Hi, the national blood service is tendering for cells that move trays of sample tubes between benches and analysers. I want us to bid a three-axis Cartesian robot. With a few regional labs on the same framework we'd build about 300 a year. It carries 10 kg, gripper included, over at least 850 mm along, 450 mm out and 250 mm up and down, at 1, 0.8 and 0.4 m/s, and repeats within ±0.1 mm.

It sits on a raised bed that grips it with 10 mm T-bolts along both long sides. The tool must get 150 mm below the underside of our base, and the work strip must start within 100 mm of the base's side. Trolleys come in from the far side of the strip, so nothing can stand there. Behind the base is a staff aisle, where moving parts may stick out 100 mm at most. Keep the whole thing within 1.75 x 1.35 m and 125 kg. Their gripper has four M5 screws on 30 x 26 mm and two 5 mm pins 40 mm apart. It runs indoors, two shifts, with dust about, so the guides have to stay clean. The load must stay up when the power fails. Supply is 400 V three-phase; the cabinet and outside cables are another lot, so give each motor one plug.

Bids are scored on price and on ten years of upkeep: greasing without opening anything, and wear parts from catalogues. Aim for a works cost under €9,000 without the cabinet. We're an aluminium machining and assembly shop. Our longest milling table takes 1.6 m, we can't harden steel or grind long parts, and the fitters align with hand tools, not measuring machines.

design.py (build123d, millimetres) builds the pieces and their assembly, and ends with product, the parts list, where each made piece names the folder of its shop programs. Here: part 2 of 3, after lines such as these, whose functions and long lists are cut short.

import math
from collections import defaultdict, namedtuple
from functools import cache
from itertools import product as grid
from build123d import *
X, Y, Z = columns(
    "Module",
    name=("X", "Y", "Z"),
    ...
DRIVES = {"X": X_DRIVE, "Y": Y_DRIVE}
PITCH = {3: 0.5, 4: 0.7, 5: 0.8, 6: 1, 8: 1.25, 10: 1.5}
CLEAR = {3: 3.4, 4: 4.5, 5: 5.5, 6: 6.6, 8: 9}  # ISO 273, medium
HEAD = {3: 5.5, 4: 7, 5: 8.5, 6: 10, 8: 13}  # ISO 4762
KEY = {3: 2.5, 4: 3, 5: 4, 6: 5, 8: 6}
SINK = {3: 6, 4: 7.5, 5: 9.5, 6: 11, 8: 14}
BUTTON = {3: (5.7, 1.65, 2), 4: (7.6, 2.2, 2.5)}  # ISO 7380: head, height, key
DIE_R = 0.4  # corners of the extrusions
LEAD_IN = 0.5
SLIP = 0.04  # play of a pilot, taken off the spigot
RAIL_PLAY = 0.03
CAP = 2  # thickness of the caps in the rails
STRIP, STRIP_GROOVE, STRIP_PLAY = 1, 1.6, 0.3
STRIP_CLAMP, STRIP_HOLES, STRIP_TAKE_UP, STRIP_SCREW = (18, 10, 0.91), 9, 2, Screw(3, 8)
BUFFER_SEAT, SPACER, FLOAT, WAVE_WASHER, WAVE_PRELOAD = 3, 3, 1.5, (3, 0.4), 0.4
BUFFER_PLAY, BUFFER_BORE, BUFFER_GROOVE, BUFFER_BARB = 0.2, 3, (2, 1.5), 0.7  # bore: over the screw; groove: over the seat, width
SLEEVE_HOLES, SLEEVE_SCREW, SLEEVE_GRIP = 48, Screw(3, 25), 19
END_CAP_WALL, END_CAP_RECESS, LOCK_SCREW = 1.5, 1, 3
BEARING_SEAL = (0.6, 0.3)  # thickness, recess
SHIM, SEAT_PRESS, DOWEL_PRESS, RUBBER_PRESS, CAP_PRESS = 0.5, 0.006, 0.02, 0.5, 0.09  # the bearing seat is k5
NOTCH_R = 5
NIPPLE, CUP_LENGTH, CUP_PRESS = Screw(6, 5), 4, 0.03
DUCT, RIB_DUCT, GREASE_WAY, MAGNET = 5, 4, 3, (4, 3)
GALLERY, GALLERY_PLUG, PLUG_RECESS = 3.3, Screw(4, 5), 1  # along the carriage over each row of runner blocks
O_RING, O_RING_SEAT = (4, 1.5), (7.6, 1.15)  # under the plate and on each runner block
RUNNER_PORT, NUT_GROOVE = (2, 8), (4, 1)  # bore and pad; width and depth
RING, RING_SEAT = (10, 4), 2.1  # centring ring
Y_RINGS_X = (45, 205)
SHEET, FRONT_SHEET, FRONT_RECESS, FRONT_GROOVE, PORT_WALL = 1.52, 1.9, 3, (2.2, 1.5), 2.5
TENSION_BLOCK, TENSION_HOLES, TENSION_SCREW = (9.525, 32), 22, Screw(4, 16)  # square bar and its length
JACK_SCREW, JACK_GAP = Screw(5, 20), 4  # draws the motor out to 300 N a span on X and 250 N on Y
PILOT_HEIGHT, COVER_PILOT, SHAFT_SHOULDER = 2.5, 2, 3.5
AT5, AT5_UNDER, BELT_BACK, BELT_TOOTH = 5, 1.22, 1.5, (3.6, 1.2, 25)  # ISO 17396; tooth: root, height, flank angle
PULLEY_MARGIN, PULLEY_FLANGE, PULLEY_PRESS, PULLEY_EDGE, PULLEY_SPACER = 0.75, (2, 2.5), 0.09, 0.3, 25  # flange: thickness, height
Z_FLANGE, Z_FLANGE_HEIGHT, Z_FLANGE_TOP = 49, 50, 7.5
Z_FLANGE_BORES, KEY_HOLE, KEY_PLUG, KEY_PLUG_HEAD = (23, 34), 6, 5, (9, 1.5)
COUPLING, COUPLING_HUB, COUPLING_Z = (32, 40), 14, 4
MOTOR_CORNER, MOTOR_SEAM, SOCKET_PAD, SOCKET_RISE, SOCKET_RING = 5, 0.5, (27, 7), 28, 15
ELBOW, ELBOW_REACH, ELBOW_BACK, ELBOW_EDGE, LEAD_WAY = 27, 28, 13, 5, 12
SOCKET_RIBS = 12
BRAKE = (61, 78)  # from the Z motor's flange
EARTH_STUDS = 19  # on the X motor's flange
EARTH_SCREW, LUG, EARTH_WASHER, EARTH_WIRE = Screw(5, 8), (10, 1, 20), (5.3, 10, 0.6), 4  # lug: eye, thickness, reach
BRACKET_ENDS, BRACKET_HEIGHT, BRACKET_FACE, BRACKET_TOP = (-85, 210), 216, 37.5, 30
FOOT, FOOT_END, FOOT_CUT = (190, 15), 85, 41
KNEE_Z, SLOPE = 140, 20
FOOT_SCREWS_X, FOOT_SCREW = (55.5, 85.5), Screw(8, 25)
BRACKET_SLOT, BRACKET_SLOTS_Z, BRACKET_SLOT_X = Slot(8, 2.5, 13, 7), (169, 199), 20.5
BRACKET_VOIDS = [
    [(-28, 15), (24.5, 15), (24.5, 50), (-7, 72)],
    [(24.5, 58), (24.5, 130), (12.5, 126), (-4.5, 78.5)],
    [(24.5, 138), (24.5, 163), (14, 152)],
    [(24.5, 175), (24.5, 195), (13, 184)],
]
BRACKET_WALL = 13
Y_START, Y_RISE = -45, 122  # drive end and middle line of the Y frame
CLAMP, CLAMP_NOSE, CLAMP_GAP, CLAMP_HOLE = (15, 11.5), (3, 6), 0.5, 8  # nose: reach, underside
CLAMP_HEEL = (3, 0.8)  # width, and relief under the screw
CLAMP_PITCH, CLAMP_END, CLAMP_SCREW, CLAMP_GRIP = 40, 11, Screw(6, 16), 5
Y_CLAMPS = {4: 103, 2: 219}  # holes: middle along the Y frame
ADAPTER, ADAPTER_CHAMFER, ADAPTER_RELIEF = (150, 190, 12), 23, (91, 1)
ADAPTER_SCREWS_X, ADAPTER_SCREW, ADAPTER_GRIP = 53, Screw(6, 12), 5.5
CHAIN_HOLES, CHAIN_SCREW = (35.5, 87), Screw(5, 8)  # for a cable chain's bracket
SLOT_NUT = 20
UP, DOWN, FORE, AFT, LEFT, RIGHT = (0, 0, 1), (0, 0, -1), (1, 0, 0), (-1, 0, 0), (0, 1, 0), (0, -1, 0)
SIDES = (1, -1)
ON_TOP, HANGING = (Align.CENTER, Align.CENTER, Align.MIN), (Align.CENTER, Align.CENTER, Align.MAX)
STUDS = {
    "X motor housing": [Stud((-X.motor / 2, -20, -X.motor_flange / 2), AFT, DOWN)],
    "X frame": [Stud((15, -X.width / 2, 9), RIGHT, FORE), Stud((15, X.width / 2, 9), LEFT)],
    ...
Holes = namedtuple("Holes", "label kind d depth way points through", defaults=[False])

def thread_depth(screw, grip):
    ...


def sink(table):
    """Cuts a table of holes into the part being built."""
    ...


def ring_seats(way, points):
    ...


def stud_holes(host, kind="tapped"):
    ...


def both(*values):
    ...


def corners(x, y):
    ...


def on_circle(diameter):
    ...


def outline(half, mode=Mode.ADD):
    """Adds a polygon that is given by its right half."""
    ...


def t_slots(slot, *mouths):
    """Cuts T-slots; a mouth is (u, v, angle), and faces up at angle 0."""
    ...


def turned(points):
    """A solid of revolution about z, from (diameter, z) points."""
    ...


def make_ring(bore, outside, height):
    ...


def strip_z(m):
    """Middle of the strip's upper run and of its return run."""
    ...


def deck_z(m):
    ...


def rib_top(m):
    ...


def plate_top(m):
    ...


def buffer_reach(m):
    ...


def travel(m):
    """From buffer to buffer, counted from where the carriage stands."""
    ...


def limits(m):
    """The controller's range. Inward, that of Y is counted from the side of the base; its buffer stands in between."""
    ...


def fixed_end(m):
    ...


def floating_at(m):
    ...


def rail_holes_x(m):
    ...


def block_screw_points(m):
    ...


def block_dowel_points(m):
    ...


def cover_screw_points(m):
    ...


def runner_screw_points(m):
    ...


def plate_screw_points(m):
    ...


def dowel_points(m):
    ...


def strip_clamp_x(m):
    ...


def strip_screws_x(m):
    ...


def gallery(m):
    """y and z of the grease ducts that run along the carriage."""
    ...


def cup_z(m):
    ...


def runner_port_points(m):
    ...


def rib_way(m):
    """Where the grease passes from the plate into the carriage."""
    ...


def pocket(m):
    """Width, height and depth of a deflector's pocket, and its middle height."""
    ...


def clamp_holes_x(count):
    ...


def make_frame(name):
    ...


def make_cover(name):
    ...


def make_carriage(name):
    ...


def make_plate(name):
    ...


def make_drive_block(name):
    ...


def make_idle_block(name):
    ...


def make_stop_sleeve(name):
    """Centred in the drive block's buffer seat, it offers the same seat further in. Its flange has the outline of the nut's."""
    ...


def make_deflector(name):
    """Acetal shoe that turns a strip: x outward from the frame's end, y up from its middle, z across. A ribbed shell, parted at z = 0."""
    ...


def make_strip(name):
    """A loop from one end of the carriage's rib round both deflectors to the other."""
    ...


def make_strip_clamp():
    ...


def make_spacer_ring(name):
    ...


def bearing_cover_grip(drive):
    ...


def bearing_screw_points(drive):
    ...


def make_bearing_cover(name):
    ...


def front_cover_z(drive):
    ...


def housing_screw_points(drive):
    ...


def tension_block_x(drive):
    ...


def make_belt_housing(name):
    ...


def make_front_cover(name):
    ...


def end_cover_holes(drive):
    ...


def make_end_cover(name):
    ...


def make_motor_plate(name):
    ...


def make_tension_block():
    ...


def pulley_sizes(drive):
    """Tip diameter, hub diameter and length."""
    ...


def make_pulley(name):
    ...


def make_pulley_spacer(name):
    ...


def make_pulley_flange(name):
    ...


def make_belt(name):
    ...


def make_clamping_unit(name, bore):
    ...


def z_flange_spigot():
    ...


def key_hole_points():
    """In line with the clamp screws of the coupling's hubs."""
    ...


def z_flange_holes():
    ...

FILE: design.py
@cache
def make_z_flange():
    spigot, length = z_flange_spigot()
    with BuildPart() as flange:
        Box(Z_FLANGE, Z_FLANGE, Z_FLANGE_HEIGHT, align=ON_TOP)
        with BuildSketch(Plane.XY.offset(Z_FLANGE_HEIGHT)):
            RectangleRounded(Z.motor, Z.motor, MOTOR_CORNER)
        extrude(amount=-Z_FLANGE_TOP)
        Cylinder(spigot / 2, length, align=HANGING)  # centres the flange and clamps the fixed bearings
        chamfer(flange.edges().sort_by(Axis.Z)[0], LEAD_IN)
        sink(z_flange_holes())
    return flange.part


@cache
def make_coupling():
    (d, length), hub, waves = COUPLING, COUPLING_HUB, 4
    wave = (length - 2 * hub) / waves
    folds = [(d - 1 - 6 * (k % 2 == 0), hub + k * wave / 2) for k in range(2 * waves + 1)]
    return turned([(Z.journal, 0), (d, 0), (d, hub), *folds, (d, length - hub), (d, length), (Z.shaft[0], length), (Z.shaft[0], length - hub),
                   *[(fold - 1, z) for fold, z in reversed(folds)], (Z.journal, hub)])


# ---------------------------------------------------------------- bracket, clamps, adapter

def bracket_section(stock=0):
    (width, thick), back, face = FOOT, BRACKET_FACE - BRACKET_TOP, BRACKET_FACE + stock
    toe = back - (KNEE_Z - thick) * math.tan(math.radians(SLOPE))
    with BuildSketch() as section:
        Polygon((-width / 2, -stock), (width / 2, -stock), (width / 2, thick), (BRACKET_FACE, thick), (BRACKET_FACE, 2 * thick), *[(face, 2 * thick + stock)] * (stock > 0),
                (face, BRACKET_HEIGHT), (back, BRACKET_HEIGHT), (back, KNEE_Z), (toe, thick), (-width / 2, thick), align=None)
        t_slots(BRACKET_SLOT, (BRACKET_SLOT_X, BRACKET_HEIGHT, 0), *[(back, z, 90) for z in BRACKET_SLOTS_Z])
        fillet([v for v in section.vertices() if v.Y > 0 and (v.X < BRACKET_FACE - 1 or v.Y < thick + 1)], DIE_R)
        with BuildSketch(mode=Mode.SUBTRACT) as voids:
            for void in BRACKET_VOIDS:
                Polygon(*void, align=None)
            fillet(voids.vertices(), 1.5)
    return section.sketch


def foot_screw_points():
    return list(grid(both(*FOOT_SCREWS_X), both(*X.plate_slots_y)))


def bracket_holes():
    along = [Y_START + middle + x for count, middle in Y_CLAMPS.items() for x in clamp_holes_x(count)]
    upper, lower = ([(BRACKET_FACE, y, Y_RISE + side * (Y.width / 2 + CLAMP_HOLE)) for y in along] for side in SIDES)
    return [
        Holes("foot screws", "drilled", CLEAR[FOOT_SCREW.d], FOOT[1], UP, [(x, y, 0) for x, y in foot_screw_points()], True),
        Holes("upper clamp screws", "tapped", CLAMP_SCREW.d, thread_depth(CLAMP_SCREW, CLAMP_GRIP), AFT, upper),
        Holes("lower clamp screws", "tapped", CLAMP_SCREW.d, BRACKET_WALL, AFT, lower, True),
        ring_seats(AFT, [(BRACKET_FACE, Y_START + x, Y_RISE) for x in Y_RINGS_X]),
        ring_seats(UP, [(x, 0, 0) for x in both(X.rings_x)]),
        *stud_holes("Bracket"),
    ]


@cache
def make_bracket():
    near, far = BRACKET_ENDS
    with BuildPart() as bracket:
        extrude(Plane.XZ.offset(-near) * bracket_section(), far - near, dir=LEFT)
        with BuildSketch():  # the foot is cut back beyond the plate
            with Locations(*[(x, FOOT_END + far / 2) for x in both(FOOT_CUT + FOOT[0] / 2)]):
                RectangleRounded(FOOT[0], far, 2 * NOTCH_R)
        extrude(amount=FOOT[1] + 1, mode=Mode.SUBTRACT)
        sink(bracket_holes())
    return bracket.part


def clamp_section():
    """A lever that stands on its heel, so that the screws draw its nose down. u runs outward from the module's side, v up from the seat."""
    (width, height), (reach, under), (heel, relief) = CLAMP, CLAMP_NOSE, CLAMP_HEEL
    with BuildSketch() as section:
        Polygon((CLAMP_GAP, relief), (width - heel, relief), (width - heel, 0), (width, 0), (width, height), (-reach, height), (-reach, under), (CLAMP_GAP, under), align=None)
        fillet(section.vertices(), DIE_R / 2)
    return section.sketch


def clamp_length(count):
    return (count - 1) * CLAMP_PITCH + 2 * CLAMP_END


def clamp_holes(count):
    d, height = CLAMP_SCREW.d, CLAMP[1]
    points = [(x, CLAMP_HOLE, height) for x in clamp_holes_x(count)]
    return [Holes("screws", "drilled", CLEAR[d], height, DOWN, points, True), Holes("screw heads", "flat", SINK[d], height - CLAMP_GRIP, DOWN, points)]


@cache
def make_clamp(count):
    with BuildPart() as clamp:
        extrude(Plane.YZ * clamp_section(), clamp_length(count) / 2, dir=FORE, both=True)
        sink(clamp_holes(count))
    return clamp.part


def adapter_outline():
    (width, height, _), cut = ADAPTER, ADAPTER_CHAMFER
    return [(width / 2 - cut, -height / 2), (width / 2, cut - height / 2), (width / 2, height / 2 - cut), (width / 2 - cut, height / 2)]


def adapter_screw_points():
    return corners(ADAPTER_SCREWS_X, Y.plate_slots_y[-1])


def adapter_holes():
    d, thick = ADAPTER_SCREW.d, ADAPTER[2]
    screws = [(x, y, thick) for x, y in adapter_screw_points()]
    return [
        Holes("screws", "drilled", CLEAR[d], thick, DOWN, screws, True),
        Holes("screw heads", "flat", SINK[d], thick - ADAPTER_GRIP, DOWN, screws),
        Holes("clamp screws", "tapped", CLAMP_SCREW.d, thick, DOWN, [(x, y, thick) for x, y in grid(both(Z.width / 2 + CLAMP_HOLE), clamp_holes_x(4))], True),
        Holes("chain bracket", "tapped", CHAIN_SCREW.d, thick, DOWN, [(x, y, thick) for x, y in corners(*CHAIN_HOLES)], True),
        ring_seats(DOWN, [(0, y, thick) for y in both(Z.rings_x)]),
        ring_seats(UP, [(x, 0, 0) for x in both(Y.rings_x)]),
        *stud_holes("Adapter"),
    ]


@cache
def make_adapter():
    with BuildPart() as adapter:
        with BuildSketch():
            outline(adapter_outline())
        extrude(amount=ADAPTER[2])
        Box(ADAPTER_RELIEF[0], ADAPTER[1], ADAPTER_RELIEF[1], align=ON_TOP, mode=Mode.SUBTRACT)
        sink(adapter_holes())
    return adapter.part


# ---------------------------------------------------------------- bought: fasteners

def hex_socket(z, across, depth):
    with BuildSketch(Plane.XY.offset(z)) as socket:
        RegularPolygon(across / 2, 6, major_radius=False)
    extrude(socket.sketch, -depth, mode=Mode.SUBTRACT)


def shank(screw):
    d, length = screw
    return [(0, -length), (d - 1, -length), (d, 0.5 - length), (d, 0)]


@cache
def make_cap_screw(screw):
    d, head = screw.d, HEAD[screw.d]
    with BuildPart() as part:
        add(turned([*shank(screw), (head, 0), (head, 0.9 * d), (head - 0.2 * d, d), (0, d)]))
        hex_socket(d, KEY[d], 0.55 * d)
    return part.part


@cache
def make_button_screw(screw):
    head, height, key = BUTTON[screw.d]
    with BuildPart() as part:
        add(turned([*shank(screw), (head, 0), (head, 0.15 * height), (0.85 * head, 0.6 * height), (0.55 * head, height), (0, height)]))
        hex_socket(height, key, 0.6 * height)
    return part.part


@cache
def make_set_screw(screw):
    with BuildPart() as part:
        add(turned([*shank(screw), (0, 0)]))
        hex_socket(0, screw.d / 2, 0.4 * screw.length)
    return part.part


@cache
def make_pin(d, length, edge=0.4):
    return turned([(0, 0), (d - 2 * edge, 0), (d, edge), (d, length - edge), (d - 2 * edge, length), (0, length)])


@cache
def make_plug(d, length, head=None):
    """Two ribs grip the hole; a head (diameter, thickness) stops it there and gives a hold to pull it out."""
    ribs = [(d - under, share * length) for under, share in ((0.6, 0), (0, 0.15), (0, 0.5), (0.6, 0.5), (0, 0.65), (0, 1))]
    top = [(head[0] - 1, length), (head[0], length + head[1] / 2), (head[0], length + head[1]), (0, length + head[1])] if head else [(0, length)]
    return turned([(0, 0), *ribs, *top])


@cache
def make_end_cap(name):
    m = MODULES[name]
    d, height, wall = m.floating.outside + RUBBER_PRESS, m.end_cap, END_CAP_WALL
    return turned([(d - 2 * wall, 0), (d - wall, 0), (d, wall), (d, height), (0, height), (0, height - wall), (d - 2 * wall, height - wall)])


@cache
def make_nipple():
    with BuildPart() as nipple:
        add(turned([*shank(NIPPLE), (6, 5), (4, 5), (2, 3.5), (2, 1 - NIPPLE.length), (0, 1 - NIPPLE.length)]))
        with BuildSketch():
            RegularPolygon(3.5, 6, major_radius=False)
        extrude(amount=3)
        Hole(1)
    return nipple.part


@cache
def make_grease_cup(d):
    return turned([(1.5, 0), (d - 0.6, 0), (d, 0.3), (d, CUP_LENGTH), (d - 1.5, CUP_LENGTH), (1.5, CUP_LENGTH - d / 4)])


@cache
def make_o_ring():
    bore, cord = O_RING
    with BuildPart() as ring:
        Torus((bore + cord) / 2, cord / 2)
    return ring.part


@cache
def make_lug():
    eye, thick, reach = LUG
    barrel = EARTH_WIRE / 2 + 0.8
    with BuildPart() as lug:
        with BuildSketch():
            Circle(eye / 2)
            Rectangle(reach - 2, barrel, align=(Align.MIN, Align.CENTER))
            Circle(CLEAR[EARTH_SCREW.d] / 2, mode=Mode.SUBTRACT)
        extrude(amount=thick)
        with BuildSketch(Plane.YZ.offset(reach)):
            with Locations((0, barrel + 0.2)):
                Circle(barrel)
        extrude(amount=-reach / 2)
    return lug.part


@cache
def make_slot_nut(name, d):
    """z = 0 is the plate's top."""
    slot = MODULES[name].plate_slot
    with BuildPart() as nut:
        with BuildSketch(Plane.YZ):
            outline([(slot.width / 2 - 0.6, 0.6 - slot.depth), (slot.width / 2 - 0.6, -slot.lip), (slot.opening / 2 - 0.5, -slot.lip), (slot.opening / 2 - 0.5, -0.5)])
        extrude(amount=SLOT_NUT / 2, both=True)
        Hole(d / 2)
    return nut.part


# ---------------------------------------------------------------- bought: guides, screws, bearings

def rail_outline(m, play=0):
    half, height = m.rail[0] / 2 + play, m.rail[1] + play
    waist = half - m.rail[0] / 8
    return [(half - LEAD_IN, 0), (half, LEAD_IN), (half, 0.4 * height), (waist, 0.52 * height - play), (waist, 0.68 * height - play), (half, 0.8 * height - play), (half, height - 1), (half - 1, height)]


@cache
def make_rail(name):
    m = MODULES[name]
    d, points = m.rail_screw.d, [(x, 0, m.rail[1]) for x in rail_holes_x(m)]
    with BuildPart() as rail:
        with BuildSketch(Plane.YZ.offset(1)):
            outline(rail_outline(m))
        extrude(amount=m.length - 2, dir=FORE)
        chamfer(rail.faces().filter_by(Axis.X).edges(), 0.3)
        sink([Holes("screws", "drilled", CLEAR[d], m.rail[1], DOWN, points), Holes("screw heads", "flat", SINK[d], m.rail_sink, DOWN, points)])
    return rail.part


def runner_threads(m):
    depth = m.runner_screw.length - m.runner_grip + 1
    return Holes("carriage screws", "flat", m.runner_screw.d, depth, DOWN, [(x, y, m.runner[2]) for x, y in corners(*[m.runner_holes / 2] * 2)])


@cache
def make_runner_block(name):
    """Steel body between two end caps, with the return bores of its ball rows, which one cap feeds from its top port; z = 0 is the rail's foot."""
    m = MODULES[name]
    length, width, top, under = m.runner
    body, ball = 0.7 * length, m.rail[0] / 8
    with BuildPart() as block:
        with Locations((0, 0, under)):
            Box(body, width, top - under, align=ON_TOP)
            Box(length, width - 1, top - under - 0.5, align=ON_TOP)
        with BuildSketch(Plane.YZ):
            outline(rail_outline(m, RAIL_PLAY))
        extrude(amount=length, both=True, mode=Mode.SUBTRACT)
        with BuildSketch(Plane.YZ):
            with Locations(*[(y, 0.7 * m.rail[1]) for y in both(m.rail[0] / 2 + 1.5 * ball)]):
                Circle(ball / 2)
        extrude(amount=length / 2 - 2, both=True, mode=Mode.SUBTRACT)
        bore, pad = RUNNER_PORT
        with Locations((-m.runner_port, 0, top)):
            Cylinder(pad / 2, 1, align=HANGING)
        with Locations((-m.runner_port, 0, 0.7 * m.rail[1])):
            Box(bore, m.rail[0] + 3.5 * ball, 0.3 * m.rail[1] + bore, align=ON_TOP, mode=Mode.SUBTRACT)
        sink([runner_threads(m), Holes("grease port", "drilled", bore, top - m.rail[1], DOWN, [(-m.runner_port, 0, top)])])
    return block.part


def journal_end(m):
    if drive := DRIVES.get(m.name):
        return m.drive_block + drive.pulley_z + pulley_sizes(drive)[2] + drive.bush[2]
    return m.drive_block + COUPLING_Z + COUPLING_HUB


def locknut_thread(m):
    """On X and Y it runs on to the shoulder that the pulley stops on."""
    start, drive = fixed_end(m) + SPACER, DRIVES.get(m.name)
    return start - 1, m.drive_block + drive.pulley_z if drive else start + m.locknut[1] + 1


@cache
def make_ball_screw(name):
    """With finished ends; z runs outward from the frame's drive end."""
    m = MODULES[name]  # the ball groove is left off
    (groove, clip, _), seat, tail = m.circlip, m.floating.bore + SEAT_PRESS, -m.length - floating_at(m)
    clip_z, end, thread_end = tail - m.floating.width, journal_end(m), locknut_thread(m)[1]
    return turned([
        (0, clip_z - 4), (seat - 1, clip_z - 4), (seat, clip_z - 3.5), (seat, clip_z - clip - 0.1), (groove, clip_z - clip - 0.1), (groove, clip_z), (seat, clip_z), (seat, tail),
        (m.collar, tail), (m.collar, tail + 3), (m.screw_d, tail + 3), (m.screw_d, m.fixed_at - 3), (m.collar, m.fixed_at - 3), (m.collar, m.fixed_at),
        (m.fixed.bore, m.fixed_at), (m.fixed.bore, thread_end - LEAD_IN), (m.fixed.bore - 2 * LEAD_IN, thread_end),
        (m.journal, thread_end), (m.journal, end - 0.5), (m.journal - 1, end), (0, end)])


@cache
def make_ball_nut(name):
    """z = 0 is the face of the flange that bears on the carriage."""
    m = MODULES[name]
    (body, length), (flange, flats, thick), groove_z = m.nut, m.nut_flange, m.lube_x - m.carriage / 2
    body, bore = body - SLIP, m.screw_d + 0.2
    waist, half = body - 2 * NUT_GROOVE[1], NUT_GROOVE[0] / 2
    with BuildPart() as nut:
        with BuildSketch():
            Circle(flange / 2)
            Rectangle(flange, flats, mode=Mode.INTERSECT)
            Circle(bore / 2, mode=Mode.SUBTRACT)
            with Locations(*on_circle(m.nut_circle), *[(x, 0) for x in both(m.nut_circle / 2)]):  # four of its six holes are used
                Circle(CLEAR[m.nut_screw.d] / 2, mode=Mode.SUBTRACT)
        extrude(amount=thick)
        add(turned([(bore, 0), (bore, -length), (body - 2, -length), (body, 1 - length), (body, groove_z - half), (waist, groove_z - half),
                    (waist, groove_z + half), (body, groove_z + half), (body, 0)]))
        sink([Holes("grease port", "drilled", GREASE_WAY, body / 2, RIGHT, [(0, body / 2, groove_z)])])
    return nut.part


def ball_row(bearing):
    """Pitch diameter and ball diameter."""
    return (bearing.bore + bearing.outside) / 2, 0.28 * (bearing.outside - bearing.bore)


@cache
def make_inner_ring(bearing):
    pitch, ball = ball_row(bearing)
    with BuildPart() as ring:
        add(make_ring(bearing.bore, pitch - 0.6 * ball, bearing.width))
        with Locations((0, 0, bearing.width / 2)):
            Torus(pitch / 2, ball / 2)
    return ring.part


@cache
def make_outer_ring(bearing, angular):
    """With its raceway and both seals. An angular-contact ring has its full shoulder, its back, at z = 0."""
    (pitch, ball), (seal, recess) = ball_row(bearing), BEARING_SEAL
    with BuildPart() as ring:
        add(make_ring(pitch + 0.6 * ball, bearing.outside, bearing.width))
        if angular:
            with Locations((0, 0, bearing.width / 2)):
                Cylinder((pitch + 0.85 * ball) / 2, bearing.width / 2, align=ON_TOP, mode=Mode.SUBTRACT)
        with Locations((0, 0, recess), (0, 0, bearing.width - recess - seal)):
            add(make_ring(pitch - 0.6 * ball + 0.2, pitch + ball, seal))
        with Locations((0, 0, bearing.width / 2)):
            Torus(pitch / 2, ball / 2 + SLIP, mode=Mode.SUBTRACT)
    return ring.part


@cache
def make_locknut(name):
    m = MODULES[name]
    (outside, height), bore = m.locknut, m.fixed.bore
    with BuildPart() as nut:
        add(turned([(bore, 0), (m.collar, 0), (outside, 1.5), (outside, height), (bore, height)]))
        with PolarLocations(outside / 2, 4, start_angle=45):
            Box(3, 4, height, align=ON_TOP, mode=Mode.SUBTRACT)
        sink([Holes("set screw", "flat", LOCK_SCREW, 1, LEFT, [(0, -outside / 2, m.lock_z)])])
    return nut.part


@cache
def make_circlip(name):
    groove, thick, width = MODULES[name].circlip
    with BuildPart() as clip:
        with BuildSketch():  # widest at its back, so that it opens evenly
            with Locations((-width / 4, 0)):
                Circle(groove / 2 + 0.75 * width)
            Circle(groove / 2, mode=Mode.SUBTRACT)
            Rectangle(groove, 2, align=(Align.MIN, Align.CENTER), mode=Mode.SUBTRACT)
        extrude(amount=thick)
    return clip.part


@cache
def make_wave_washer(name):
    """Preloads the floating bearing; it is bent a little higher than its gap."""
    outside, height, waves = MODULES[name].floating.outside - 0.4, FLOAT + WAVE_PRELOAD, 3
    radius = outside / 2 - WAVE_WASHER[0] / 2
    with BuildPart() as washer:
        for k in range(2 * waves):  # crest to trough
            for share in (0, 0.25, 0.5, 0.75, 1):
                angle = (k + share) * math.pi / waves
                rise = (height - WAVE_WASHER[1]) * (1 - math.cos(waves * angle)) / 2 + (WAVE_WASHER[1] - WAVE_PRELOAD) / 2
                with BuildSketch(Plane.XZ.rotated((0, 0, math.degrees(angle)))):
                    with Locations((radius, rise)):
                        Rectangle(*WAVE_WASHER)
            loft()
    return washer.part


def make_buffer(name):
    """Hard polyurethane. From full speed with the payload it takes 94, 26 and 5 J in 11, 6 and 3.2 mm; the nut's screws leave it 13.5, 7.5 and 5."""
    m = MODULES[name]
    bore, outside, bead = m.screw_d + BUFFER_BORE, m.buffer_d - BUFFER_PLAY, m.buffer_d + 2 * BUFFER_BARB
    foot = buffer_reach(m) + BUFFER_SEAT
    catch = foot - BUFFER_GROOVE[1]
    return turned([(bore, 0), (outside, 0), (outside, catch), (bead, catch), (bead, catch + 0.3), (outside, foot), (bore, foot)])


# ---------------------------------------------------------------- bought: servo motor (shaft along +z from its flange, socket toward +y)

def motor_room(m):
    """Diameters of the stator and its bore."""
    return round(0.8 * m.motor), round(0.46 * m.motor)


def lead_hole_y(m):
    return (m.motor_bearing.outside + motor_room(m)[0]) / 4 + 1


def encoder_z(m):
    return 8 - m.motor_body


def socket_place(m):
    return Plane((0, m.motor / 2 + SOCKET_RISE, -m.socket_at - ELBOW_REACH), z_dir=DOWN).location


@cache
def make_elbow(name):
    """The angled socket's shell on its square foot; z = 0 is the middle of the foot."""
    m = MODULES[name]
    face, nose = m.motor / 2, max(m.socket + 4, ELBOW - 3)
    with BuildPart() as elbow:
        with BuildSketch(Plane.ZX.offset(face + SOCKET_RISE)):  # the back is round about the neck
            Circle(ELBOW_BACK)
        extrude(amount=ELBOW_BACK, both=True)
        fillet(elbow.edges().group_by(Axis.Y)[-1], ELBOW_EDGE - 1)
        for z, width, radius in ((0, ELBOW, ELBOW_EDGE), (-ELBOW_REACH, nose, nose / 2 - 2.5)):
            with BuildSketch(Plane((0, face + SOCKET_RISE, z))):
                RectangleRounded(width, width, radius)
        loft(ruled=True)
        with BuildSketch(Plane.ZX.offset(face - 1)):
            RectangleRounded(SOCKET_PAD[0], SOCKET_PAD[0], 2)
        extrude(amount=SOCKET_PAD[1] + 1)
        with BuildSketch(Plane.ZX.offset(face)):
            Circle(ELBOW_BACK - 2.5)
        extrude(amount=SOCKET_RISE)
    return elbow.part


@cache
def make_motor_housing(name):
    m = MODULES[name]
    a, (stator, _), bearing = m.motor / 2, motor_room(m), m.motor_bearing
    cap, head, wall_end = m.motor_length - m.motor_body, HEAD[m.motor_screw.d], m.rear_wall + bearing.width
    with BuildPart() as housing:
        for z, band in ((m.motor_flutes, 0.36), (m.motor_body, 0.5)):  # behind the seam the side bands widen into the rear cap
            quarter = [(0.66 * a, a), (0.8 * a, 0.54 * a), (a, band * a)]
            with BuildSketch(Plane.XY.offset(-z)):
                outline([*[(x, -y) for x, y in quarter], *reversed(quarter)])
        loft(ruled=True)
        front = housing.faces().sort_by(Axis.Z)[-1]
        extrude(front, m.motor_flutes, dir=UP)
        with BuildSketch(Plane.XY.offset(-m.motor_flutes)):  # seam of the rear housing
            add(Pos(0, 0, m.motor_flutes) * front)
            offset(amount=-MOTOR_SEAM, mode=Mode.SUBTRACT)
        extrude(amount=MOTOR_SEAM, mode=Mode.SUBTRACT)
        with BuildSketch(Plane.XZ) as ridge:  # rear cap over the encoder
            outline([(0.3 * a, -m.motor_length), (0.86 * a, 0.15 * cap - m.motor_length), (a, -m.motor_body), (a, 1 - m.motor_body)])
            fillet(ridge.vertices().filter_by(lambda v: v.Y < -m.motor_body - 1), cap / 3)
        extrude(amount=0.5 * a, both=True)
        for share, rise in ((0.96, 0.3), (0.8, 0.6)):
            with BuildSketch(Plane.XY.offset(-m.motor_body)):
                Circle(share * a)
                Rectangle(1.3 * a, m.motor, mode=Mode.INTERSECT)
            extrude(amount=-rise * cap)
        for radius, length in ((head / 2 + 0.4, m.motor_length), (head / 2 + 2, m.motor_flutes)):
            with Locations(*on_circle(m.bolt_circle)):
                Cylinder(radius, length, align=HANGING, mode=Mode.SUBTRACT)
        with Locations(*corners(0.84 * a, 0.47 * a)):  # ribs over the tie bolts
            Cylinder(0.14 * a, m.motor_flutes - MOTOR_SEAM, align=HANGING)
        with BuildSketch():
            RectangleRounded(m.motor, m.motor, MOTOR_CORNER * m.motor / Z.motor)
            with Locations(*on_circle(m.bolt_circle)):
                Circle(CLEAR[m.motor_screw.d] / 2, mode=Mode.SUBTRACT)
        extrude(amount=-m.motor_flange)
        Cylinder((m.pilot - SLIP) / 2, PILOT_HEIGHT, align=ON_TOP)
        with Locations((0, 0, -m.socket_at)):
            add(make_elbow(name))
        if m is X:  # earth terminal and sealing-air plug
            for side, d, height in ((1, 11, 5), (1, 7, 9), (-1, 8, 6)):
                with Locations(Plane((side * EARTH_STUDS, a, -m.motor_flange / 2), z_dir=LEFT)):
                    Cylinder(d / 2, height, align=ON_TOP)
            with Locations((EARTH_STUDS, a + 9, -m.motor_flange / 2)):
                Box(8, 4, 1.5, mode=Mode.SUBTRACT)
        sink(stud_holes(f"{name} motor housing", "flat"))
        room = [(0, 3), (bearing.bore + 1, 3), (bearing.bore + 1, -3), (bearing.outside, -3), (bearing.outside, -6 - bearing.width), (stator, -6 - bearing.width),
                (stator, -m.rear_wall), (bearing.outside, -m.rear_wall), (bearing.outside, -wall_end), (stator, -wall_end), (stator, 3 - m.motor_body), (0, 3 - m.motor_body)]
        add(turned(room), mode=Mode.SUBTRACT)
        sink([  # ways for the leads
            Holes("neck", "flat", LEAD_WAY, a + SOCKET_RISE + LEAD_WAY / 2, LEFT, [(0, 0, -m.socket_at)]),
            Holes("elbow", "flat", LEAD_WAY + 2, ELBOW_REACH + LEAD_WAY / 2, UP, [socket_place(m).position]),
            Holes("rear wall", "flat", 7, bearing.width, DOWN, [(0, lead_hole_y(m), -m.rear_wall)]),
        ])
    return housing.part


def stator_slots(m, play=0):
    stator, bore = motor_room(m)
    inner, outer = bore / 2 + 1.5 + play, 0.43 * stator - play
    with BuildSketch() as slots:
        with PolarLocations(0, 12):
            Polygon((inner, play - 0.12 * inner), (outer, play - 0.16 * outer), (outer, 0.16 * outer - play), (inner, 0.12 * inner - play), align=None)
    return slots.sketch


@cache
def make_stator(name):
    m = MODULES[name]
    (stator, bore), (front, rear) = motor_room(m), m.stack
    with BuildPart() as stack:
        with BuildSketch(Plane.XY.offset(-rear)):
            Circle(stator / 2)
            Circle(bore / 2, mode=Mode.SUBTRACT)
            add(stator_slots(m), mode=Mode.SUBTRACT)
        extrude(amount=rear - front)
    return stack.part


def winding_head(m):
    return round(m.motor / 10)


@cache
def make_winding(name):
    m = MODULES[name]
    (stator, bore), (front, rear), head = motor_room(m), m.stack, winding_head(m)
    with BuildPart() as winding:
        extrude(Plane.XY.offset(-rear) * stator_slots(m, 0.2), rear - front, dir=UP)
        with Locations((0, 0, -front), (0, 0, -rear - head)):
            add(make_ring(bore + 2, 0.9 * stator, head))
    return winding.part


@cache
def make_rotor(name):
    """Shaft, core with ten surface magnets, and the encoder's code disc."""
    m = MODULES[name]
    (shaft, reach), (front, rear), seat = m.shaft, m.stack, m.motor_bearing.bore
    outside, disc = motor_room(m)[1] - 1, encoder_z(m) + 4
    with BuildPart() as rotor:
        add(turned([(0, disc), (1.4 * seat, disc), (1.4 * seat, disc + 1), (seat / 2, disc + 1), (seat / 2, -m.rear_wall - m.motor_bearing.width),
                    (seat, -m.rear_wall - m.motor_bearing.width), (seat, SHAFT_SHOULDER), (shaft, SHAFT_SHOULDER), (shaft, reach - 0.5), (shaft - 1, reach), (0, reach)]))
        with BuildSketch(Plane.XY.offset(-rear)):
            Circle(outside / 2)
            with PolarLocations(outside / 2, 10):
                Rectangle(5, 1.5, mode=Mode.SUBTRACT)
        extrude(amount=rear - front)
    return rotor.part


@cache
def make_encoder_board(name):
    m = MODULES[name]
    with BuildPart() as board:
        Cylinder(motor_room(m)[0] / 2, 1.6, align=HANGING)
        with Locations((0.5 * m.motor_bearing.bore, 0)):  # read head under the disc's rim
            Box(6, 8, 3, align=ON_TOP)
        with Locations((-0.25 * m.motor, 0), (0, -0.25 * m.motor)):
            Box(7, 7, 1.5, align=ON_TOP)
    return board.part


@cache
def make_socket(name):
    """The metal sleeve that takes the cable's plug, without its insert and pins."""
    d, length = MODULES[name].socket, SOCKET_RING
    with BuildPart() as socket:
        add(turned([(0, 0), (d + 3, 0), (d + 3, 5), (d + 1, 5), (d + 1, 7), (d + 2, 7), (d + 2, 10), (d, 10), (d, length), (d - 2, length), (d - 2, 2), (0, 2)]))
        if name != "Z":  # ribbed quick-lock sleeve
            with PolarLocations(d / 2 + 1, SOCKET_RIBS):
                Box(2.6, d / 8, length - 1, align=ON_TOP)
    return socket.part


@cache
def make_socket_insert(name):
    d = MODULES[name].socket
    with BuildPart() as insert:
        Cylinder(d / 2 - 1, 7, align=ON_TOP)
        with PolarLocations(d / 4, 8):
            Cylinder(0.7, 11, align=ON_TOP)
    return insert.part


@cache
def make_brake():
    with BuildPart() as brake:
        add(make_ring(Z.motor_bearing.bore + 0.5, motor_room(Z)[0], BRAKE[1] - BRAKE[0]))
        with Locations((0, motor_room(Z)[0] / 2)):
            Box(7, 14, 2 * BRAKE[1], mode=Mode.SUBTRACT)
    return brake.part


# ---------------------------------------------------------------- where the modules lie

MODULES = {"X": X, "Y": Y, "Z": Z}
X_PLACE = Pos(0, 0, Z.length - Z.at + Z.idle_block - plate_top(X) - Y_RISE)  # the tool face is the lowest point
BRACKET_PLACE = X_PLACE * Pos(X.at, 0, plate_top(X))
Y_PLACE = BRACKET_PLACE * Plane((BRACKET_FACE, Y_START, Y_RISE), x_dir=LEFT, z_dir=FORE).location
ADAPTER_PLACE = Y_PLACE * Pos(Y.at, 0, plate_top(Y))
Z_SEAT = ADAPTER_PLACE * Plane((0, 0, ADAPTER[2]), x_dir=RIGHT, z_dir=UP).location
Z_PLACE = Z_SEAT * Rot(180, 0, 0) * Pos(-Z.at, 0, -plate_top(Z))
PLACES = {"X": X_PLACE, "Y": Y_PLACE, "Z": Z_PLACE}


def drive_end(m, z=0):
    """On the screw's axis, z outward from the frame's drive end."""
    return PLACES[m.name] * Plane((-z, 0, m.axis), x_dir=RIGHT, z_dir=AFT).location


def idle_end(m, z=0):
    return PLACES[m.name] * Plane((m.length + z, 0, m.axis), x_dir=LEFT, z_dir=FORE).location


def heading(place, way):
    return [round(v, 6) + 0 for v in (place * Pos(way)).position - place.position]


def point(place, *at):
    return [round(v, 3) + 0 for v in (place * Pos(*at)).position]


# ---------------------------------------------------------------- assembly, in its order

copies, pieces, bodies, place_of = defaultdict(list), {}, defaultdict(list), {}
joins, joints, couples, stops, drives, cables, strips, flows = ([] for _ in range(8))

BRIGHT, DARK, BLACK = "anodised aluminium", "#55575a anodised aluminium", "#2e2f31 anodised aluminium"
EARTH = "green and yellow rubber"
EXTRUDED, PLATE, SHEET_METAL, TURNED = "aluminium 6063-T6", "aluminium 6061-T6", "aluminium 5052-H32", "free-cutting steel 11SMnPb30"


def made(material, finish):
    return {"material": material, "finish": finish}


def bought(name, finish="steel", **facts):
    return {"bought": name, "finish": finish, **facts}


def thread(male, d, pitch, start, end):
    return {"male": male, "d": d, "pitch": pitch, "from": list(start), "to": list(end)}


def place(name, piece, places, body, facts):
    """Sets copies of a piece on a body, and gives their names."""
    pieces[name] = facts if "bought" in facts else {"folder": name.lower().replace(" ", "_"), **facts}
    names = []
    for at in places:
        copies[name].append(at * piece)
        names.append(f"{name}-{len(copies[name])}")
        place_of[names[-1]] = at
    bodies[body] += names
    return names


def step(steps, names, way=UP, travel=120):
    """Brings copies in from way, which is given in their own frames: one step for each direction."""
    by_way = defaultdict(list)
    for name in names:
        by_way[tuple(heading(place_of[name], way))].append(name)
    steps += [{"put": group, "from": list(world), "travel": travel} for world, group in by_way.items()]
    return names


def put(steps, name, piece, places, body, facts, way=UP, travel=120):
    return step(steps, place(name, piece, places, body, facts), way, travel)


def put_unit(steps, names, at, way=UP, travel=120):
    steps.append({"put": names, "from": heading(at, way), "travel": travel})


def put_screws(steps, name, screw, places, body, standard="ISO4762", travel=120):
    piece = {"ISO4762": make_cap_screw, "ISO7380": make_button_screw, "ISO4026": make_set_screw}[standard](screw)
    return put(steps, name, piece, places, body, bought(f"{standard} M{screw.d}x{screw.length}", "zinc steel"), travel=travel)


def join(names, hosts, how):
    joins.extend([name, hosts[k * len(hosts) // len(names)], how] for k, name in enumerate(names))


def facing(at, way):
    return Plane(at, z_dir=way).location


def put_bearing(steps, name, bearing, at, still, turning, angular=False, way=UP):
    kind, pair = ("angular contact", ", one of a matched back-to-back pair (DB) with light preload") if angular else ("deep-groove", "")
    facts = bought(f"{kind} ball bearing {bearing.code} 2RS, {bearing.bore} x {bearing.outside} x {bearing.width}{pair}")
    inner = place(f"{name} inner ring", make_inner_ring(bearing), [at], turning, facts)
    outer = place(f"{name} outer ring", make_outer_ring(bearing, angular), [at], still, facts)
    put_unit(steps, inner + outer, at, way, 150)
    return inner


def put_o_rings(steps, seats, body):
    """Each seat is given by its mouth, facing outward."""
    rings = [at * Pos(0, 0, O_RING[1] / 2 - O_RING_SEAT[1]) for at in seats]
    put(steps, "O-ring", make_o_ring(), rings, body, bought(f"ORING {O_RING[0]}x{O_RING[1]}", "black rubber", material="rubber NBR"))


def put_dowels(steps, m, mouths, host, body):
    d, length = m.dowel
    join(put(steps, f"{m.name} dowel", make_pin(d, length), [at * Pos(0, 0, -length / 2) for at in mouths], body, bought(f"ISO2338 {d}x{length}")), host, "press")

def fit_carriage(m, moving, turning):
    """Carriage, runner blocks and ball screw, built aside."""
    n, at, steps = m.name, PLACES[m.name] * Pos(m.at, 0, 0), []
    carriage = place(f"{n} carriage", make_carriage(n), [at], moving, made(EXTRUDED, "aluminium"))
    steps.append({"put": carriage})
    plugs = [at * facing((side * (m.carriage / 2 - PLUG_RECESS), y, gallery(m)[1]), (side, 0, 0)) for side, y in grid(SIDES, both(gallery(m)[0]))]
    put_screws(steps, "Duct plug", GALLERY_PLUG, plugs, moving, "ISO4026")
    put_o_rings(steps, [at * facing((x, y, deck_z(m)), DOWN) for x, y in runner_port_points(m)], moving)
    holes = runner_threads(m)
    threads = [thread(False, holes.d, PITCH[holes.d], p, (p[0], p[1], p[2] - holes.depth)) for p in holes.points]
    put(steps, f"{n} runner block", make_runner_block(n), [at * Pos(x, y, m.rail_z) * Rot(0, 0, 180 * (x < 0)) for x, y in corners(m.runner_x, m.rail_y)], moving,
        bought(f"ball rail runner block size {m.rail_size}, preloaded, with the top grease port of one end cap opened", threads=threads), DOWN)
    # The first row is pressed against its flank. The second is set by its inner screws in a trial run on the rails; its outer ones follow off the frame.
    put_screws(steps, f"{n} runner screw", m.runner_screw, [at * Pos(x, y, deck_z(m) + m.runner_grip) for x, y in runner_screw_points(m)], moving)
    cups = [at * facing((x, side * (m.deck[0] - CUP_LENGTH), cup_z(m)), (0, side, 0)) for x, side in grid(both(m.lube_x), SIDES)]
    facts = bought(f"drive-in grease nipple DIN 3405 D1a, {m.cup} mm, serrated", "zinc steel")
    join(put(steps, f"{n} grease cup", make_grease_cup(m.cup + CUP_PRESS), cups, moving, facts), carriage, "press")
    magnet = [at * facing((0, m.deck[0] - MAGNET[1], cup_z(m)), LEFT)]
    join(put(steps, "Switching magnet", make_pin(*MAGNET, 0.2), magnet, moving, bought(f"MAGNET {MAGNET[0]}x{MAGNET[1]}")), carriage, "glue")
    unit = f"ball screw {m.screw_d} x {m.lead}, class 7, with finished ends and preloaded flanged nut, grease groove and port ordered {m.carriage / 2 - m.lube_x:g} behind its flange"
    face = drive_end(m, m.carriage / 2 - m.at)
    start, end = locknut_thread(m)
    screw = place(f"{n} ball screw", make_ball_screw(n), [drive_end(m)], turning, bought(unit, threads=[thread(True, m.fixed.bore, 1, (0, 0, start), (0, 0, end))]))
    nut = place(f"{n} ball nut", make_ball_nut(n), [face], moving, bought(unit))
    put_unit(steps, screw + nut, face, travel=m.length + 50)
    put_screws(steps, f"{n} nut screw", m.nut_screw, [face * Pos(x, y, m.nut_flange[2]) for x, y in on_circle(m.nut_circle)], moving)
    couples.append({"follows": f"{n} screw", "drive": n, "ratio": 360 / m.lead, "between": screw + nut, "unit": True})
    return steps, carriage, screw, nut


def fit_strips(steps, m, frame, still, moving):
    """Each strip is looped round the frame's deflectors and clamped to the carriage, which draws it round."""
    n, base, at = m.name, PLACES[m.name], PLACES[m.name] * Pos(m.at, 0, 0)
    shoes = [base * Plane((x, y, pocket(m)[3]), x_dir=way, z_dir=Vector(way).cross(Vector(UP))).location for y in both(m.strip_y) for x, way in ((0, AFT), (m.length, FORE))]
    shoes = put(steps, f"{n} deflector", make_deflector(n), shoes, still, made("acetal (POM)", "white plastic"), FORE)
    join(shoes, frame, "press")  # the peg holds it until the end block shuts it in
    loops = place(f"{n} strip", make_strip(n), [base * Pos(0, y, 0) for y in both(m.strip_y)], still,
                  bought(f"corded polyurethane sealing strip {m.strip_width} x {STRIP}, cut and punched", "#3f4042 rubber", material="TPU", flexible=True))
    steps += [{"put": [loop], "in_place": "threaded"} for loop in loops]
    join(shoes, loops, "linked")  # the loop slides round its deflectors and is not fast to the frame
    top = strip_z(m)[0] + STRIP / 2
    put(steps, "Strip clamp", make_strip_clamp(), [at * Pos(x, y, top) for x, y in corners(strip_clamp_x(m), m.strip_y)], moving, made("stainless steel 304", "stainless steel"))
    put_screws(steps, "Strip screw", STRIP_SCREW, [at * Pos(x, y, top + STRIP_CLAMP[2]) for x, y in grid(strip_screws_x(m), both(m.strip_y))], moving, "ISO7380")
    strips.extend([loop, still, moving] for loop in loops)


def fit_end_block(steps, m, title, piece, end, frame, still, sleeve=0):
    """The buffer is snapped into the block, or into its stop sleeve, aside; two dowels in the frame's milled end put the block's bore on the screw's axis."""
    n, at = m.name, end * Pos(0, -m.axis, 0)
    put_dowels(steps, m, [at * Pos(x, y, 0) for x, y in block_dowel_points(m)], frame, still)
    block = place(f"{n} {title}", piece, [at], still, made(PLATE, DARK))
    aside, holder = [{"put": block}], block
    if sleeve:
        holder = put(aside, f"{n} stop sleeve", make_stop_sleeve(n), [end], still, made(PLATE, "aluminium"), DOWN, 40)
        put_screws(aside, "Stop sleeve screw", SLEEVE_SCREW, [end * Pos(x, 0, SLEEVE_GRIP) for x in both(SLEEVE_HOLES / 2)], still)
    facts = bought(f"ring buffer {m.buffer_d} x {m.screw_d + BUFFER_BORE} with bead, solid polyurethane of 95 Shore A", "black rubber", material="TPU")
    buffer = put(aside, f"{n} buffer", make_buffer(n), [end * Pos(0, 0, -sleeve - buffer_reach(m))], still, facts, DOWN, 40)
    join(buffer, holder, "snap")
    steps.append({"group": f"{n} {title}", "steps": aside})
    put_unit(steps, [f"@{n} {title}"], at, travel=150 + sleeve)
    put_screws(steps, f"{n} block screw", m.block_screw, [at * Pos(x, y, m.block_seat) for x, y in block_screw_points(m)], still)
    put_screws(steps, f"{n} cover screw", m.cover_screw, [at * Pos(x, y, m.cover_seat) for x, y in cover_screw_points(m)], still)
    return block, buffer


def fit_fixed_end(steps, m, frame, still, turning):
    n, backs = m.name, drive_end(m, m.fixed_at + m.fixed.width)
    _, buffer = fit_end_block(steps, m, "drive block", make_drive_block(n), drive_end(m), frame, still, m.stop_sleeve)
    for at, way in ((backs * Rot(180, 0, 0), DOWN), (backs, UP)):
        put_bearing(steps, f"{n} fixed bearing", m.fixed, at, still, turning, True, way)
    put(steps, f"{n} spacer ring", make_spacer_ring(n), [drive_end(m, fixed_end(m))], turning, made(TURNED, "blackened steel"))
    facts = bought(f"slotted precision locknut M{m.fixed.bore} x 1, with a radial set screw", "blackened steel", threads=[thread(False, m.fixed.bore, 1, (0, 0, 0), (0, 0, m.locknut[1]))])
    put(steps, f"{n} locknut", make_locknut(n), [drive_end(m, fixed_end(m) + SPACER)], turning, facts)
    facts = bought(f"laminated shim ring {m.shim_bore} x {m.fixed.outside} x 1 of 0.025 foils, peeled to nip the outer rings by 0.02 to 0.05")
    put(steps, f"{n} shim", make_ring(m.shim_bore, m.fixed.outside - 0.2, SHIM), [drive_end(m, fixed_end(m))], still, facts)
    return buffer


def fit_floating_end(steps, m, frame, screw, still, turning):
    n = m.name
    block, buffer = fit_end_block(steps, m, "idle block", make_idle_block(n), idle_end(m), frame, still)
    facts = bought(f"wave washer for ball bearings, {m.floating.outside} mm", "blackened steel", material="spring steel", flexible=True)
    put(steps, f"{n} wave washer", make_wave_washer(n), [idle_end(m, m.fixed_at)], still, facts)
    join(put_bearing(steps, f"{n} floating bearing", m.floating, idle_end(m, floating_at(m)), still, turning), screw, "press")
    facts = bought(f"retaining clip DIN 471 {m.floating.bore} x {m.circlip[1]}", "blackened steel", flexible=True)
    join(put(steps, f"{n} circlip", make_circlip(n), [idle_end(m, floating_at(m) + m.floating.width)], turning, facts), screw, "snap")
    facts = bought(f"rubber-coated sealing end cap {m.floating.outside} x {m.end_cap}", "black rubber", material="rubber NBR")
    join(put(steps, f"{n} end cap", make_end_cap(n), [idle_end(m, m.idle_block - END_CAP_RECESS - m.end_cap)], still, facts, travel=20), block, "press")
    return buffer


def fit_plate(steps, m, carriage, moving):
    n, at, side, (mouth, duct_z) = m.name, PLACES[m.name] * Pos(m.at, 0, rib_top(m)), m.grease_side, m.cross_duct
    put_dowels(steps, m, [at * Pos(x, y, 0) for x, y in dowel_points(m)], carriage, moving)
    put_o_rings(steps, [at * Pos(*rib_way(m), 0)], moving)
    plate = place(f"{n} plate", make_plate(n), [at], moving, made(EXTRUDED, BRIGHT))
    aside = [{"put": plate}]
    put_screws(aside, f"{n} plate plug", m.duct_plug, [at * facing((m.grease_x, side * (mouth - PLUG_RECESS), duct_z), (0, side, 0))], moving, "ISO4026")
    facts = bought("funnel grease nipple DIN 3405 A M6", "zinc steel", threads=[thread(True, NIPPLE.d, 1, (0, 0, 0), (0, 0, -NIPPLE.length))])
    put(aside, "Grease nipple", make_nipple(), [at * facing((side * m.plate[0] / 2, 0, m.duct_z), (side, 0, 0)) for side in SIDES], moving, facts)
    steps.append({"group": f"{n} plate", "steps": aside})
    put_unit(steps, [f"@{n} plate"], at)
    put_screws(steps, f"{n} plate screw", m.plate_screw, [at * Pos(x, y, m.plate_grip) for x, y in plate_screw_points(m)], moving)
    # The grease runs down one rib into its gallery, and round the nut's groove into the other: to the nut and to the farthest runner block.
    x, y = runner_port_points(m)[-1]
    for outlet in ((-m.lube_x, m.nut[0] / 2, cup_z(m) - rib_top(m)), (x, -side * y, deck_z(m) - 1 - rib_top(m))):
        flows.append({"of": "grease", "bar": 30, "in": point(at, m.plate[0] / 2 - 2 * NIPPLE.length, 0, m.duct_z), "out": point(at, *outlet), "bore": NUT_GROOVE[1]})


def fit_motor(steps, m, at, still, turning):
    n, bearing, braked = m.name, m.motor_bearing, m is Z
    unit = f"AC servo motor {m.motor} mm, 400 V, {m.torque[0]} N m, with multi-turn absolute encoder" + " and 24 V holding brake of 1.8 N m" * braked
    parts = [  # name, piece, places, body, finish, g/cm3
        ("housing", make_motor_housing(n), [at], still, "#232325 paint", 2.7),
        ("stator", make_stator(n), [at], still, "steel", 7.6),
        ("winding", make_winding(n), [at], still, "copper", 6),
        ("bearing", make_ring(bearing.bore + 0.05, bearing.outside, bearing.width), [at * Pos(0, 0, -z - bearing.width) for z in (3, m.rear_wall)], still, "steel", 5.5),
        ("encoder board", make_encoder_board(n), [at * Pos(0, 0, encoder_z(m))], still, "green plastic", 2),
        ("socket", make_socket(n), [at * socket_place(m)], still, "chrome", 6.6),
        ("socket insert", make_socket_insert(n), [at * socket_place(m) * Pos(0, 0, 2)], still, "black plastic", 2),
        *[("brake", make_brake(), [at * Pos(0, 0, -BRAKE[1])], still, "steel", 7)] * braked,
        ("rotor", make_rotor(n), [at], turning, "steel", 7.7),
    ]
    *fixed, rotor = [name for part, piece, places, body, finish, density in parts
                     for name in place(f"{n} motor {part}", piece, places, body, bought(unit, finish, grams=round(density * piece.volume / 1000)))]
    put_unit(steps, [*fixed, rotor], at, DOWN, 70)
    put_screws(steps, f"{n} motor screw", m.motor_screw, [at * facing((x, y, -m.motor_flange), DOWN) for x, y in on_circle(m.bolt_circle)], still, travel=m.motor_length + 50)
    thrust = [round(2 * math.pi * torque * 0.85 / (m.lead / 1000), -1) for torque in m.torque]  # at 85% efficiency
    drives.append({"joint": n, "by": [fixed[0], rotor], "rated": thrust[0], "peak": thrust[1], "speed": m.rpm * m.lead / 60, "brake": braked})
    route_leads(m, at, still)
    return [rotor]


def route_leads(m, at, body):
    """From the socket through the elbow to the winding, the encoder board, the housing and the brake."""
    rise, hole, wall = m.motor / 2 + SOCKET_RISE, lead_hole_y(m), m.rear_wall + m.motor_bearing.width
    ends = [
        (0, 2, "orange rubber", [(hole, -wall, UP), (hole, -m.stack[1] - winding_head(m), UP)]),
        (2.5, 1.5, "grey rubber", [(hole - 3, encoder_z(m), DOWN)]),
        (-4, 1.5, EARTH, [(hole - 3, -wall, UP)]),
        *[(-2.2, 1.2, "red rubber", [(hole, -wall, UP), (hole, -BRAKE[1] + 2, UP)])] * (m is Z),
    ]
    for x, d, finish, rest in ends:
        way = [(rise, -m.socket_at - ELBOW_REACH, UP), (rise, -m.socket_at - 9, UP), (rise - 9, -m.socket_at, RIGHT), (hole + 7, -m.socket_at, RIGHT), *rest]
        cables.append({"d": d, "finish": finish, "through": [[body, point(at, x, y, z), heading(at, ahead)] for y, z, ahead in way]})


def fit_pulley(steps, drive, at, shaft, body, on_motor):
    m, n, length, shoulder = drive.module, drive.module.name, pulley_sizes(drive)[2], PULLEY_FLANGE[0]
    pulley = place(f"{n} pulley", make_pulley(n), [at], body, made(PLATE, "aluminium"))
    aside = [{"put": pulley}]
    if on_motor:
        sides = [at * facing((0, 0, shoulder), DOWN), at * Pos(0, 0, length - shoulder)]
        join(put(aside, f"{n} pulley flange", make_pulley_flange(n), sides, body, made(PLATE, "aluminium")), pulley, "press")
    title, bore = ("clamping unit", m.shaft[0]) if on_motor else ("journal clamping unit", m.journal)
    bush = put(aside, f"{n} {title}", make_clamping_unit(n, bore), [at], body, bought(f"keyless shaft clamp {bore} x {drive.bush[0]}, slit taper bush with hexagon nut"))
    join(pulley + shaft, bush, "clamp")
    steps.append({"group": pulley[0], "steps": aside})
    put_unit(steps, [f"@{pulley[0]}"], at)
    return pulley


def fit_side_drive(steps, drive, screw, still):
    m, n = drive.module, drive.module.name
    face = drive_end(m, m.drive_block)
    put(steps, f"{n} bearing cover", make_bearing_cover(n), [face], still, made(PLATE, "aluminium"))
    seat = bearing_cover_grip(drive) - drive.bearing_cover[1]
    put_screws(steps, f"{n} bearing screw", drive.bearing_screw, [face * Pos(x, y, seat) for x, y in bearing_screw_points(drive)], still)
    at = PLACES[n] * Plane((-m.drive_block, 0, m.axis), x_dir=drive.toward, z_dir=AFT).location
    motor = at * Pos(drive.centres, 0, 0)
    put(steps, f"{n} belt housing", make_belt_housing(n), [at], still, made(EXTRUDED, BLACK))
    put_screws(steps, f"{n} housing screw", m.mount_screw, [at * Pos(x, y, m.mount_grip) for x, y in housing_screw_points(drive)], still)
    put(steps, f"{n} motor plate", make_motor_plate(n), [motor * Pos(0, 0, drive.web)], still, made("mild steel S235", "zinc steel"), FORE, 150)
    rotor = fit_motor(steps, m, motor * Rot(0, 0, drive.motor_turn), still, f"{n} rotor")
    if drive.pulley_z > SHAFT_SHOULDER:
        put(steps, f"{n} pulley spacer", make_pulley_spacer(n), [motor * Pos(0, 0, SHAFT_SHOULDER)], f"{n} rotor", made(TURNED, "blackened steel"))
    driven = fit_pulley(steps, drive, at * Pos(0, 0, drive.pulley_z), screw, f"{n} screw", False)
    driver = fit_pulley(steps, drive, motor * Pos(0, 0, drive.pulley_z), rotor, f"{n} rotor", True)
    belt = place(f"{n} belt", make_belt(n), [at * Pos(0, 0, drive.pulley_z + PULLEY_FLANGE[0] + PULLEY_MARGIN)], still,
                 bought(f"timing belt {drive.belt_width} AT5 / {2 * drive.centres + drive.teeth * AT5:.0f}, steel-corded polyurethane", "grey rubber", material="TPU"))
    steps.append({"put": belt, "in_place": "wound"})  # endless: slipped over the plain pulley, then tensioned by the motor
    block, bar = at * Pos(tension_block_x(drive), 0, drive.web), TENSION_BLOCK[0]
    put(steps, "Tension block", make_tension_block(), [block], still, made(PLATE, "aluminium"))
    put_screws(steps, "Tension block screw", TENSION_SCREW, [block * Pos(0, y, bar) for y in both(TENSION_HOLES / 2)], still)
    put_screws(steps, "Jack screw", JACK_SCREW, [block * facing((bar / 2, 0, bar / 2), FORE)], still)  # the motor's screws are tightened after it
    length = drive.ends[1] - drive.ends[0]
    put(steps, f"{n} front cover", make_front_cover(n), [at * Pos(sum(drive.ends) / 2, 0, front_cover_z(drive))], still, made(SHEET_METAL, BLACK), FORE, length + 10)
    ends = [at * Plane((x, 0, drive.section[1] / 2), x_dir=(0, side, 0), z_dir=(side, 0, 0)).location for x, side in zip(drive.ends, (-1, 1))]
    put(steps, f"{n} end cover", make_end_cover(n), ends, still, made(SHEET_METAL, BLACK), travel=30)
    put_screws(steps, f"{n} end cover screw", drive.port_screw, [end * Pos(x, y, SHEET) for end in ends for x, y in end_cover_holes(drive)], still, "ISO7380", 30)
    joints.append({"name": f"{n} rotor", "type": "hinge", "on": still, "moves": f"{n} rotor", "at": point(motor, 0, 0, 0), "axis": heading(motor, UP)})
    couples.append({"follows": f"{n} rotor", "drive": f"{n} screw", "between": driven + driver, "belt": belt[0]})


def fit_inline_drive(steps, screw, still):
    face = drive_end(Z, Z.drive_block)
    flange = put(steps, "Z flange", make_z_flange(), [face], still, made(PLATE, BLACK))
    put_screws(steps, "Z flange screw", Z.mount_screw, [face * Pos(x, y, Z.mount_grip) for x, y in corners(*Z.mount)], still)
    facts = bought(f"metal bellows coupling {COUPLING[0]} x {COUPLING[1]}, clamp hubs {Z.journal} / {Z.shaft[0]}, 4.5 N m rated", "aluminium", grams=65)
    coupling = put(steps, "Z coupling", make_coupling(), [face * Pos(0, 0, COUPLING_Z)], "Z screw", facts)
    rotor = fit_motor(steps, Z, face * Pos(0, 0, Z_FLANGE_HEIGHT) * Rot(180, 0, 0), still, "Z screw")
    join(screw + rotor, coupling, "clamp")  # its slit hubs and their screws are not drawn
    holes = [face * facing(at, RIGHT) * Pos(0, 0, -KEY_PLUG) for at in key_hole_points()]
    facts = bought(f"ribbed blanking plug {KEY_HOLE} mm with a {KEY_PLUG_HEAD[0]} mm head", "black rubber", material="rubber NBR")
    join(put(steps, "Key hole plug", make_plug(KEY_HOLE + RUBBER_PRESS, KEY_PLUG, KEY_PLUG_HEAD), holes, still, facts, travel=20), flange, "press")


def fit_module(m, still, moving):
    """One module with its drive; still carries its frame, moving its carriage."""
    n, base, turning = m.name, PLACES[m.name], f"{m.name} screw"
    frame = place(f"{n} frame", make_frame(n), [base], still, made(EXTRUDED, BRIGHT))
    steps = [{"put": frame}]
    # Each rail is pressed against its reference edge while its screws are tightened, from one end to the other.
    rails = put(steps, f"{n} rail", make_rail(n), [base * Pos(0, y, m.rail_z) for y in both(m.rail_y)], still,
                bought(f"ball guide rail size {m.rail_size}, hardened and ground, {m.length - 2} long"), FORE, m.length + 10)
    holes = [base * Pos(x, y, m.rail_z + m.rail[1]) for y in both(m.rail_y) for x in rail_holes_x(m)]
    put_screws(steps, f"{n} rail screw", m.rail_screw, [at * Pos(0, 0, -m.rail_sink) for at in holes], still)
    if m is not Z:  # the miniature rails take no caps
        d = SINK[m.rail_screw.d]
        join(put(steps, f"{n} rail cap", make_plug(d + CAP_PRESS, CAP), [at * Pos(0, 0, -CAP) for at in holes], still, bought(f"ribbed rail hole cap {d} mm", "black plastic", material="PP")), rails, "press")
    aside, carriage, screw, nut = fit_carriage(m, moving, turning)
    steps.append({"group": f"{n} carriage", "steps": aside})
    put_unit(steps, [f"@{n} carriage"], base, AFT, m.length + 100)
    put(steps, f"{n} cover", make_cover(n), [base], still, made(EXTRUDED, BRIGHT))
    fit_strips(steps, m, frame, still, moving)
    buffers = fit_fixed_end(steps, m, frame, still, turning) + fit_floating_end(steps, m, frame, screw, still, turning)
    fit_plate(steps, m, carriage, moving)

    on, moves, way = (moving, still, AFT) if m is Z else (still, moving, FORE)  # on Z it is the frame that travels
    joints.append({"name": n, "type": "slide", "on": on, "moves": moves, "at": point(base, m.at, 0, m.axis), "axis": heading(base, way), "range": limits(m)})
    joints.append({"name": turning, "type": "hinge", "on": still, "moves": turning, "at": point(drive_end(m), 0, 0, m.fixed_at), "axis": heading(base, AFT)})
    stops.extend({"joint": n, "at": end, "between": [part, buffer]} for end, part, buffer in zip(travel(m), nut + carriage, buffers))
    if m is Z:
        fit_inline_drive(steps, screw, still)
    else:
        fit_side_drive(steps, DRIVES[n], screw, still)
    return steps


def fit_slot_nuts(steps, m, at, points, screw, body):
    slot = m.plate_slot
    facts = bought(f"slot nut {slot.opening} M{screw.d}", "zinc steel", threads=[thread(False, screw.d, PITCH[screw.d], (0, 0, -0.5), (0, 0, 0.6 - slot.depth))])
    for x in sorted({x for x, _ in points}):
        put(steps, f"{m.name} slot nut", make_slot_nut(m.name, screw.d), [at * Pos(x, y, 0) for u, y in points if u == x], body, facts, FORE, m.plate[0])


def fit_rings(steps, at, along, body):
    """Two centring rings locate and square each joint between the axes."""
    rings = [at * Pos(x, 0, -RING[1] / 2) for x in along]
    put(steps, "Centring ring", make_ring(CLEAR[6], RING[0] - SLIP, RING[1]), rings, body, bought(f"centring ring {RING[0]} x {RING[1]}"))


def fit_clamps(steps, m, at, count, body):
    """A pair of clamps, hooked into the grooves in both sides of a frame or plate."""
    places = [at * Rot(0, 0, turn) * Pos(0, m.width / 2, 0) for turn in (0, 180)]
    for name in place("Long clamp" if count == 4 else "Short clamp", make_clamp(count), places, body, made(EXTRUDED, BLACK)):
        steps.append({"put": [name], "path": [heading(place_of[name], (0, CLAMP_NOSE[0] + 1, 0)), heading(place_of[name], (0, 0, 120))]})
    put_screws(steps, "Clamp screw", CLAMP_SCREW, [p * Pos(x, CLAMP_HOLE, CLAMP_GRIP) for p in places for x in clamp_holes_x(count)], body)


def fit_studs(steps, host, body):
    """Screws with toothed washers on a piece's earth studs; gives where the leads leave their lugs, and which way."""
    ends = []
    for stud, hole in zip(STUDS[host], stud_holes(host)):
        if "bought" in pieces[host]:
            pieces[host]["threads"] = [thread(False, hole.d, PITCH[hole.d], stud.at, Vector(stud.at) + Vector(hole.way) * hole.depth)]
        at = place_of[f"{host}-1"] * Plane(stud.at, x_dir=stud.lug, z_dir=stud.out).location
        put(steps, "Earth washer", make_ring(*EARTH_WASHER), [at], body, bought(f"toothed lock washer DIN 6798 A M{EARTH_SCREW.d}", "zinc steel"), travel=20)
        at *= Pos(0, 0, EARTH_WASHER[2])
        if stud.lug:
            put(steps, "Earth lug", make_lug(), [at], body, bought(f"ring cable lug M{EARTH_SCREW.d}, 6 mm2, tinned copper", "tin", material="copper"), travel=20)
            ends.append((Vector(point(at, LUG[2], 0, EARTH_WIRE / 2 + 1)), Vector(heading(at, FORE))))
            at *= Pos(0, 0, LUG[1])
        put_screws(steps, "Earth screw", EARTH_SCREW, [at], body, travel=20)
    return ends


def bond(body, first, second, bight, way):
    """An earth lead from lug to lug; its bight lies so far off their middle, and runs that way."""
    (start, leaves), (end, points) = first, second
    through = ((start, leaves), ((start + end) / 2 + Vector(bight), way), (end, -points))
    cables.append({"d": EARTH_WIRE, "finish": EARTH, "through": [[body, list(at), list(ahead)] for at, ahead in through]})
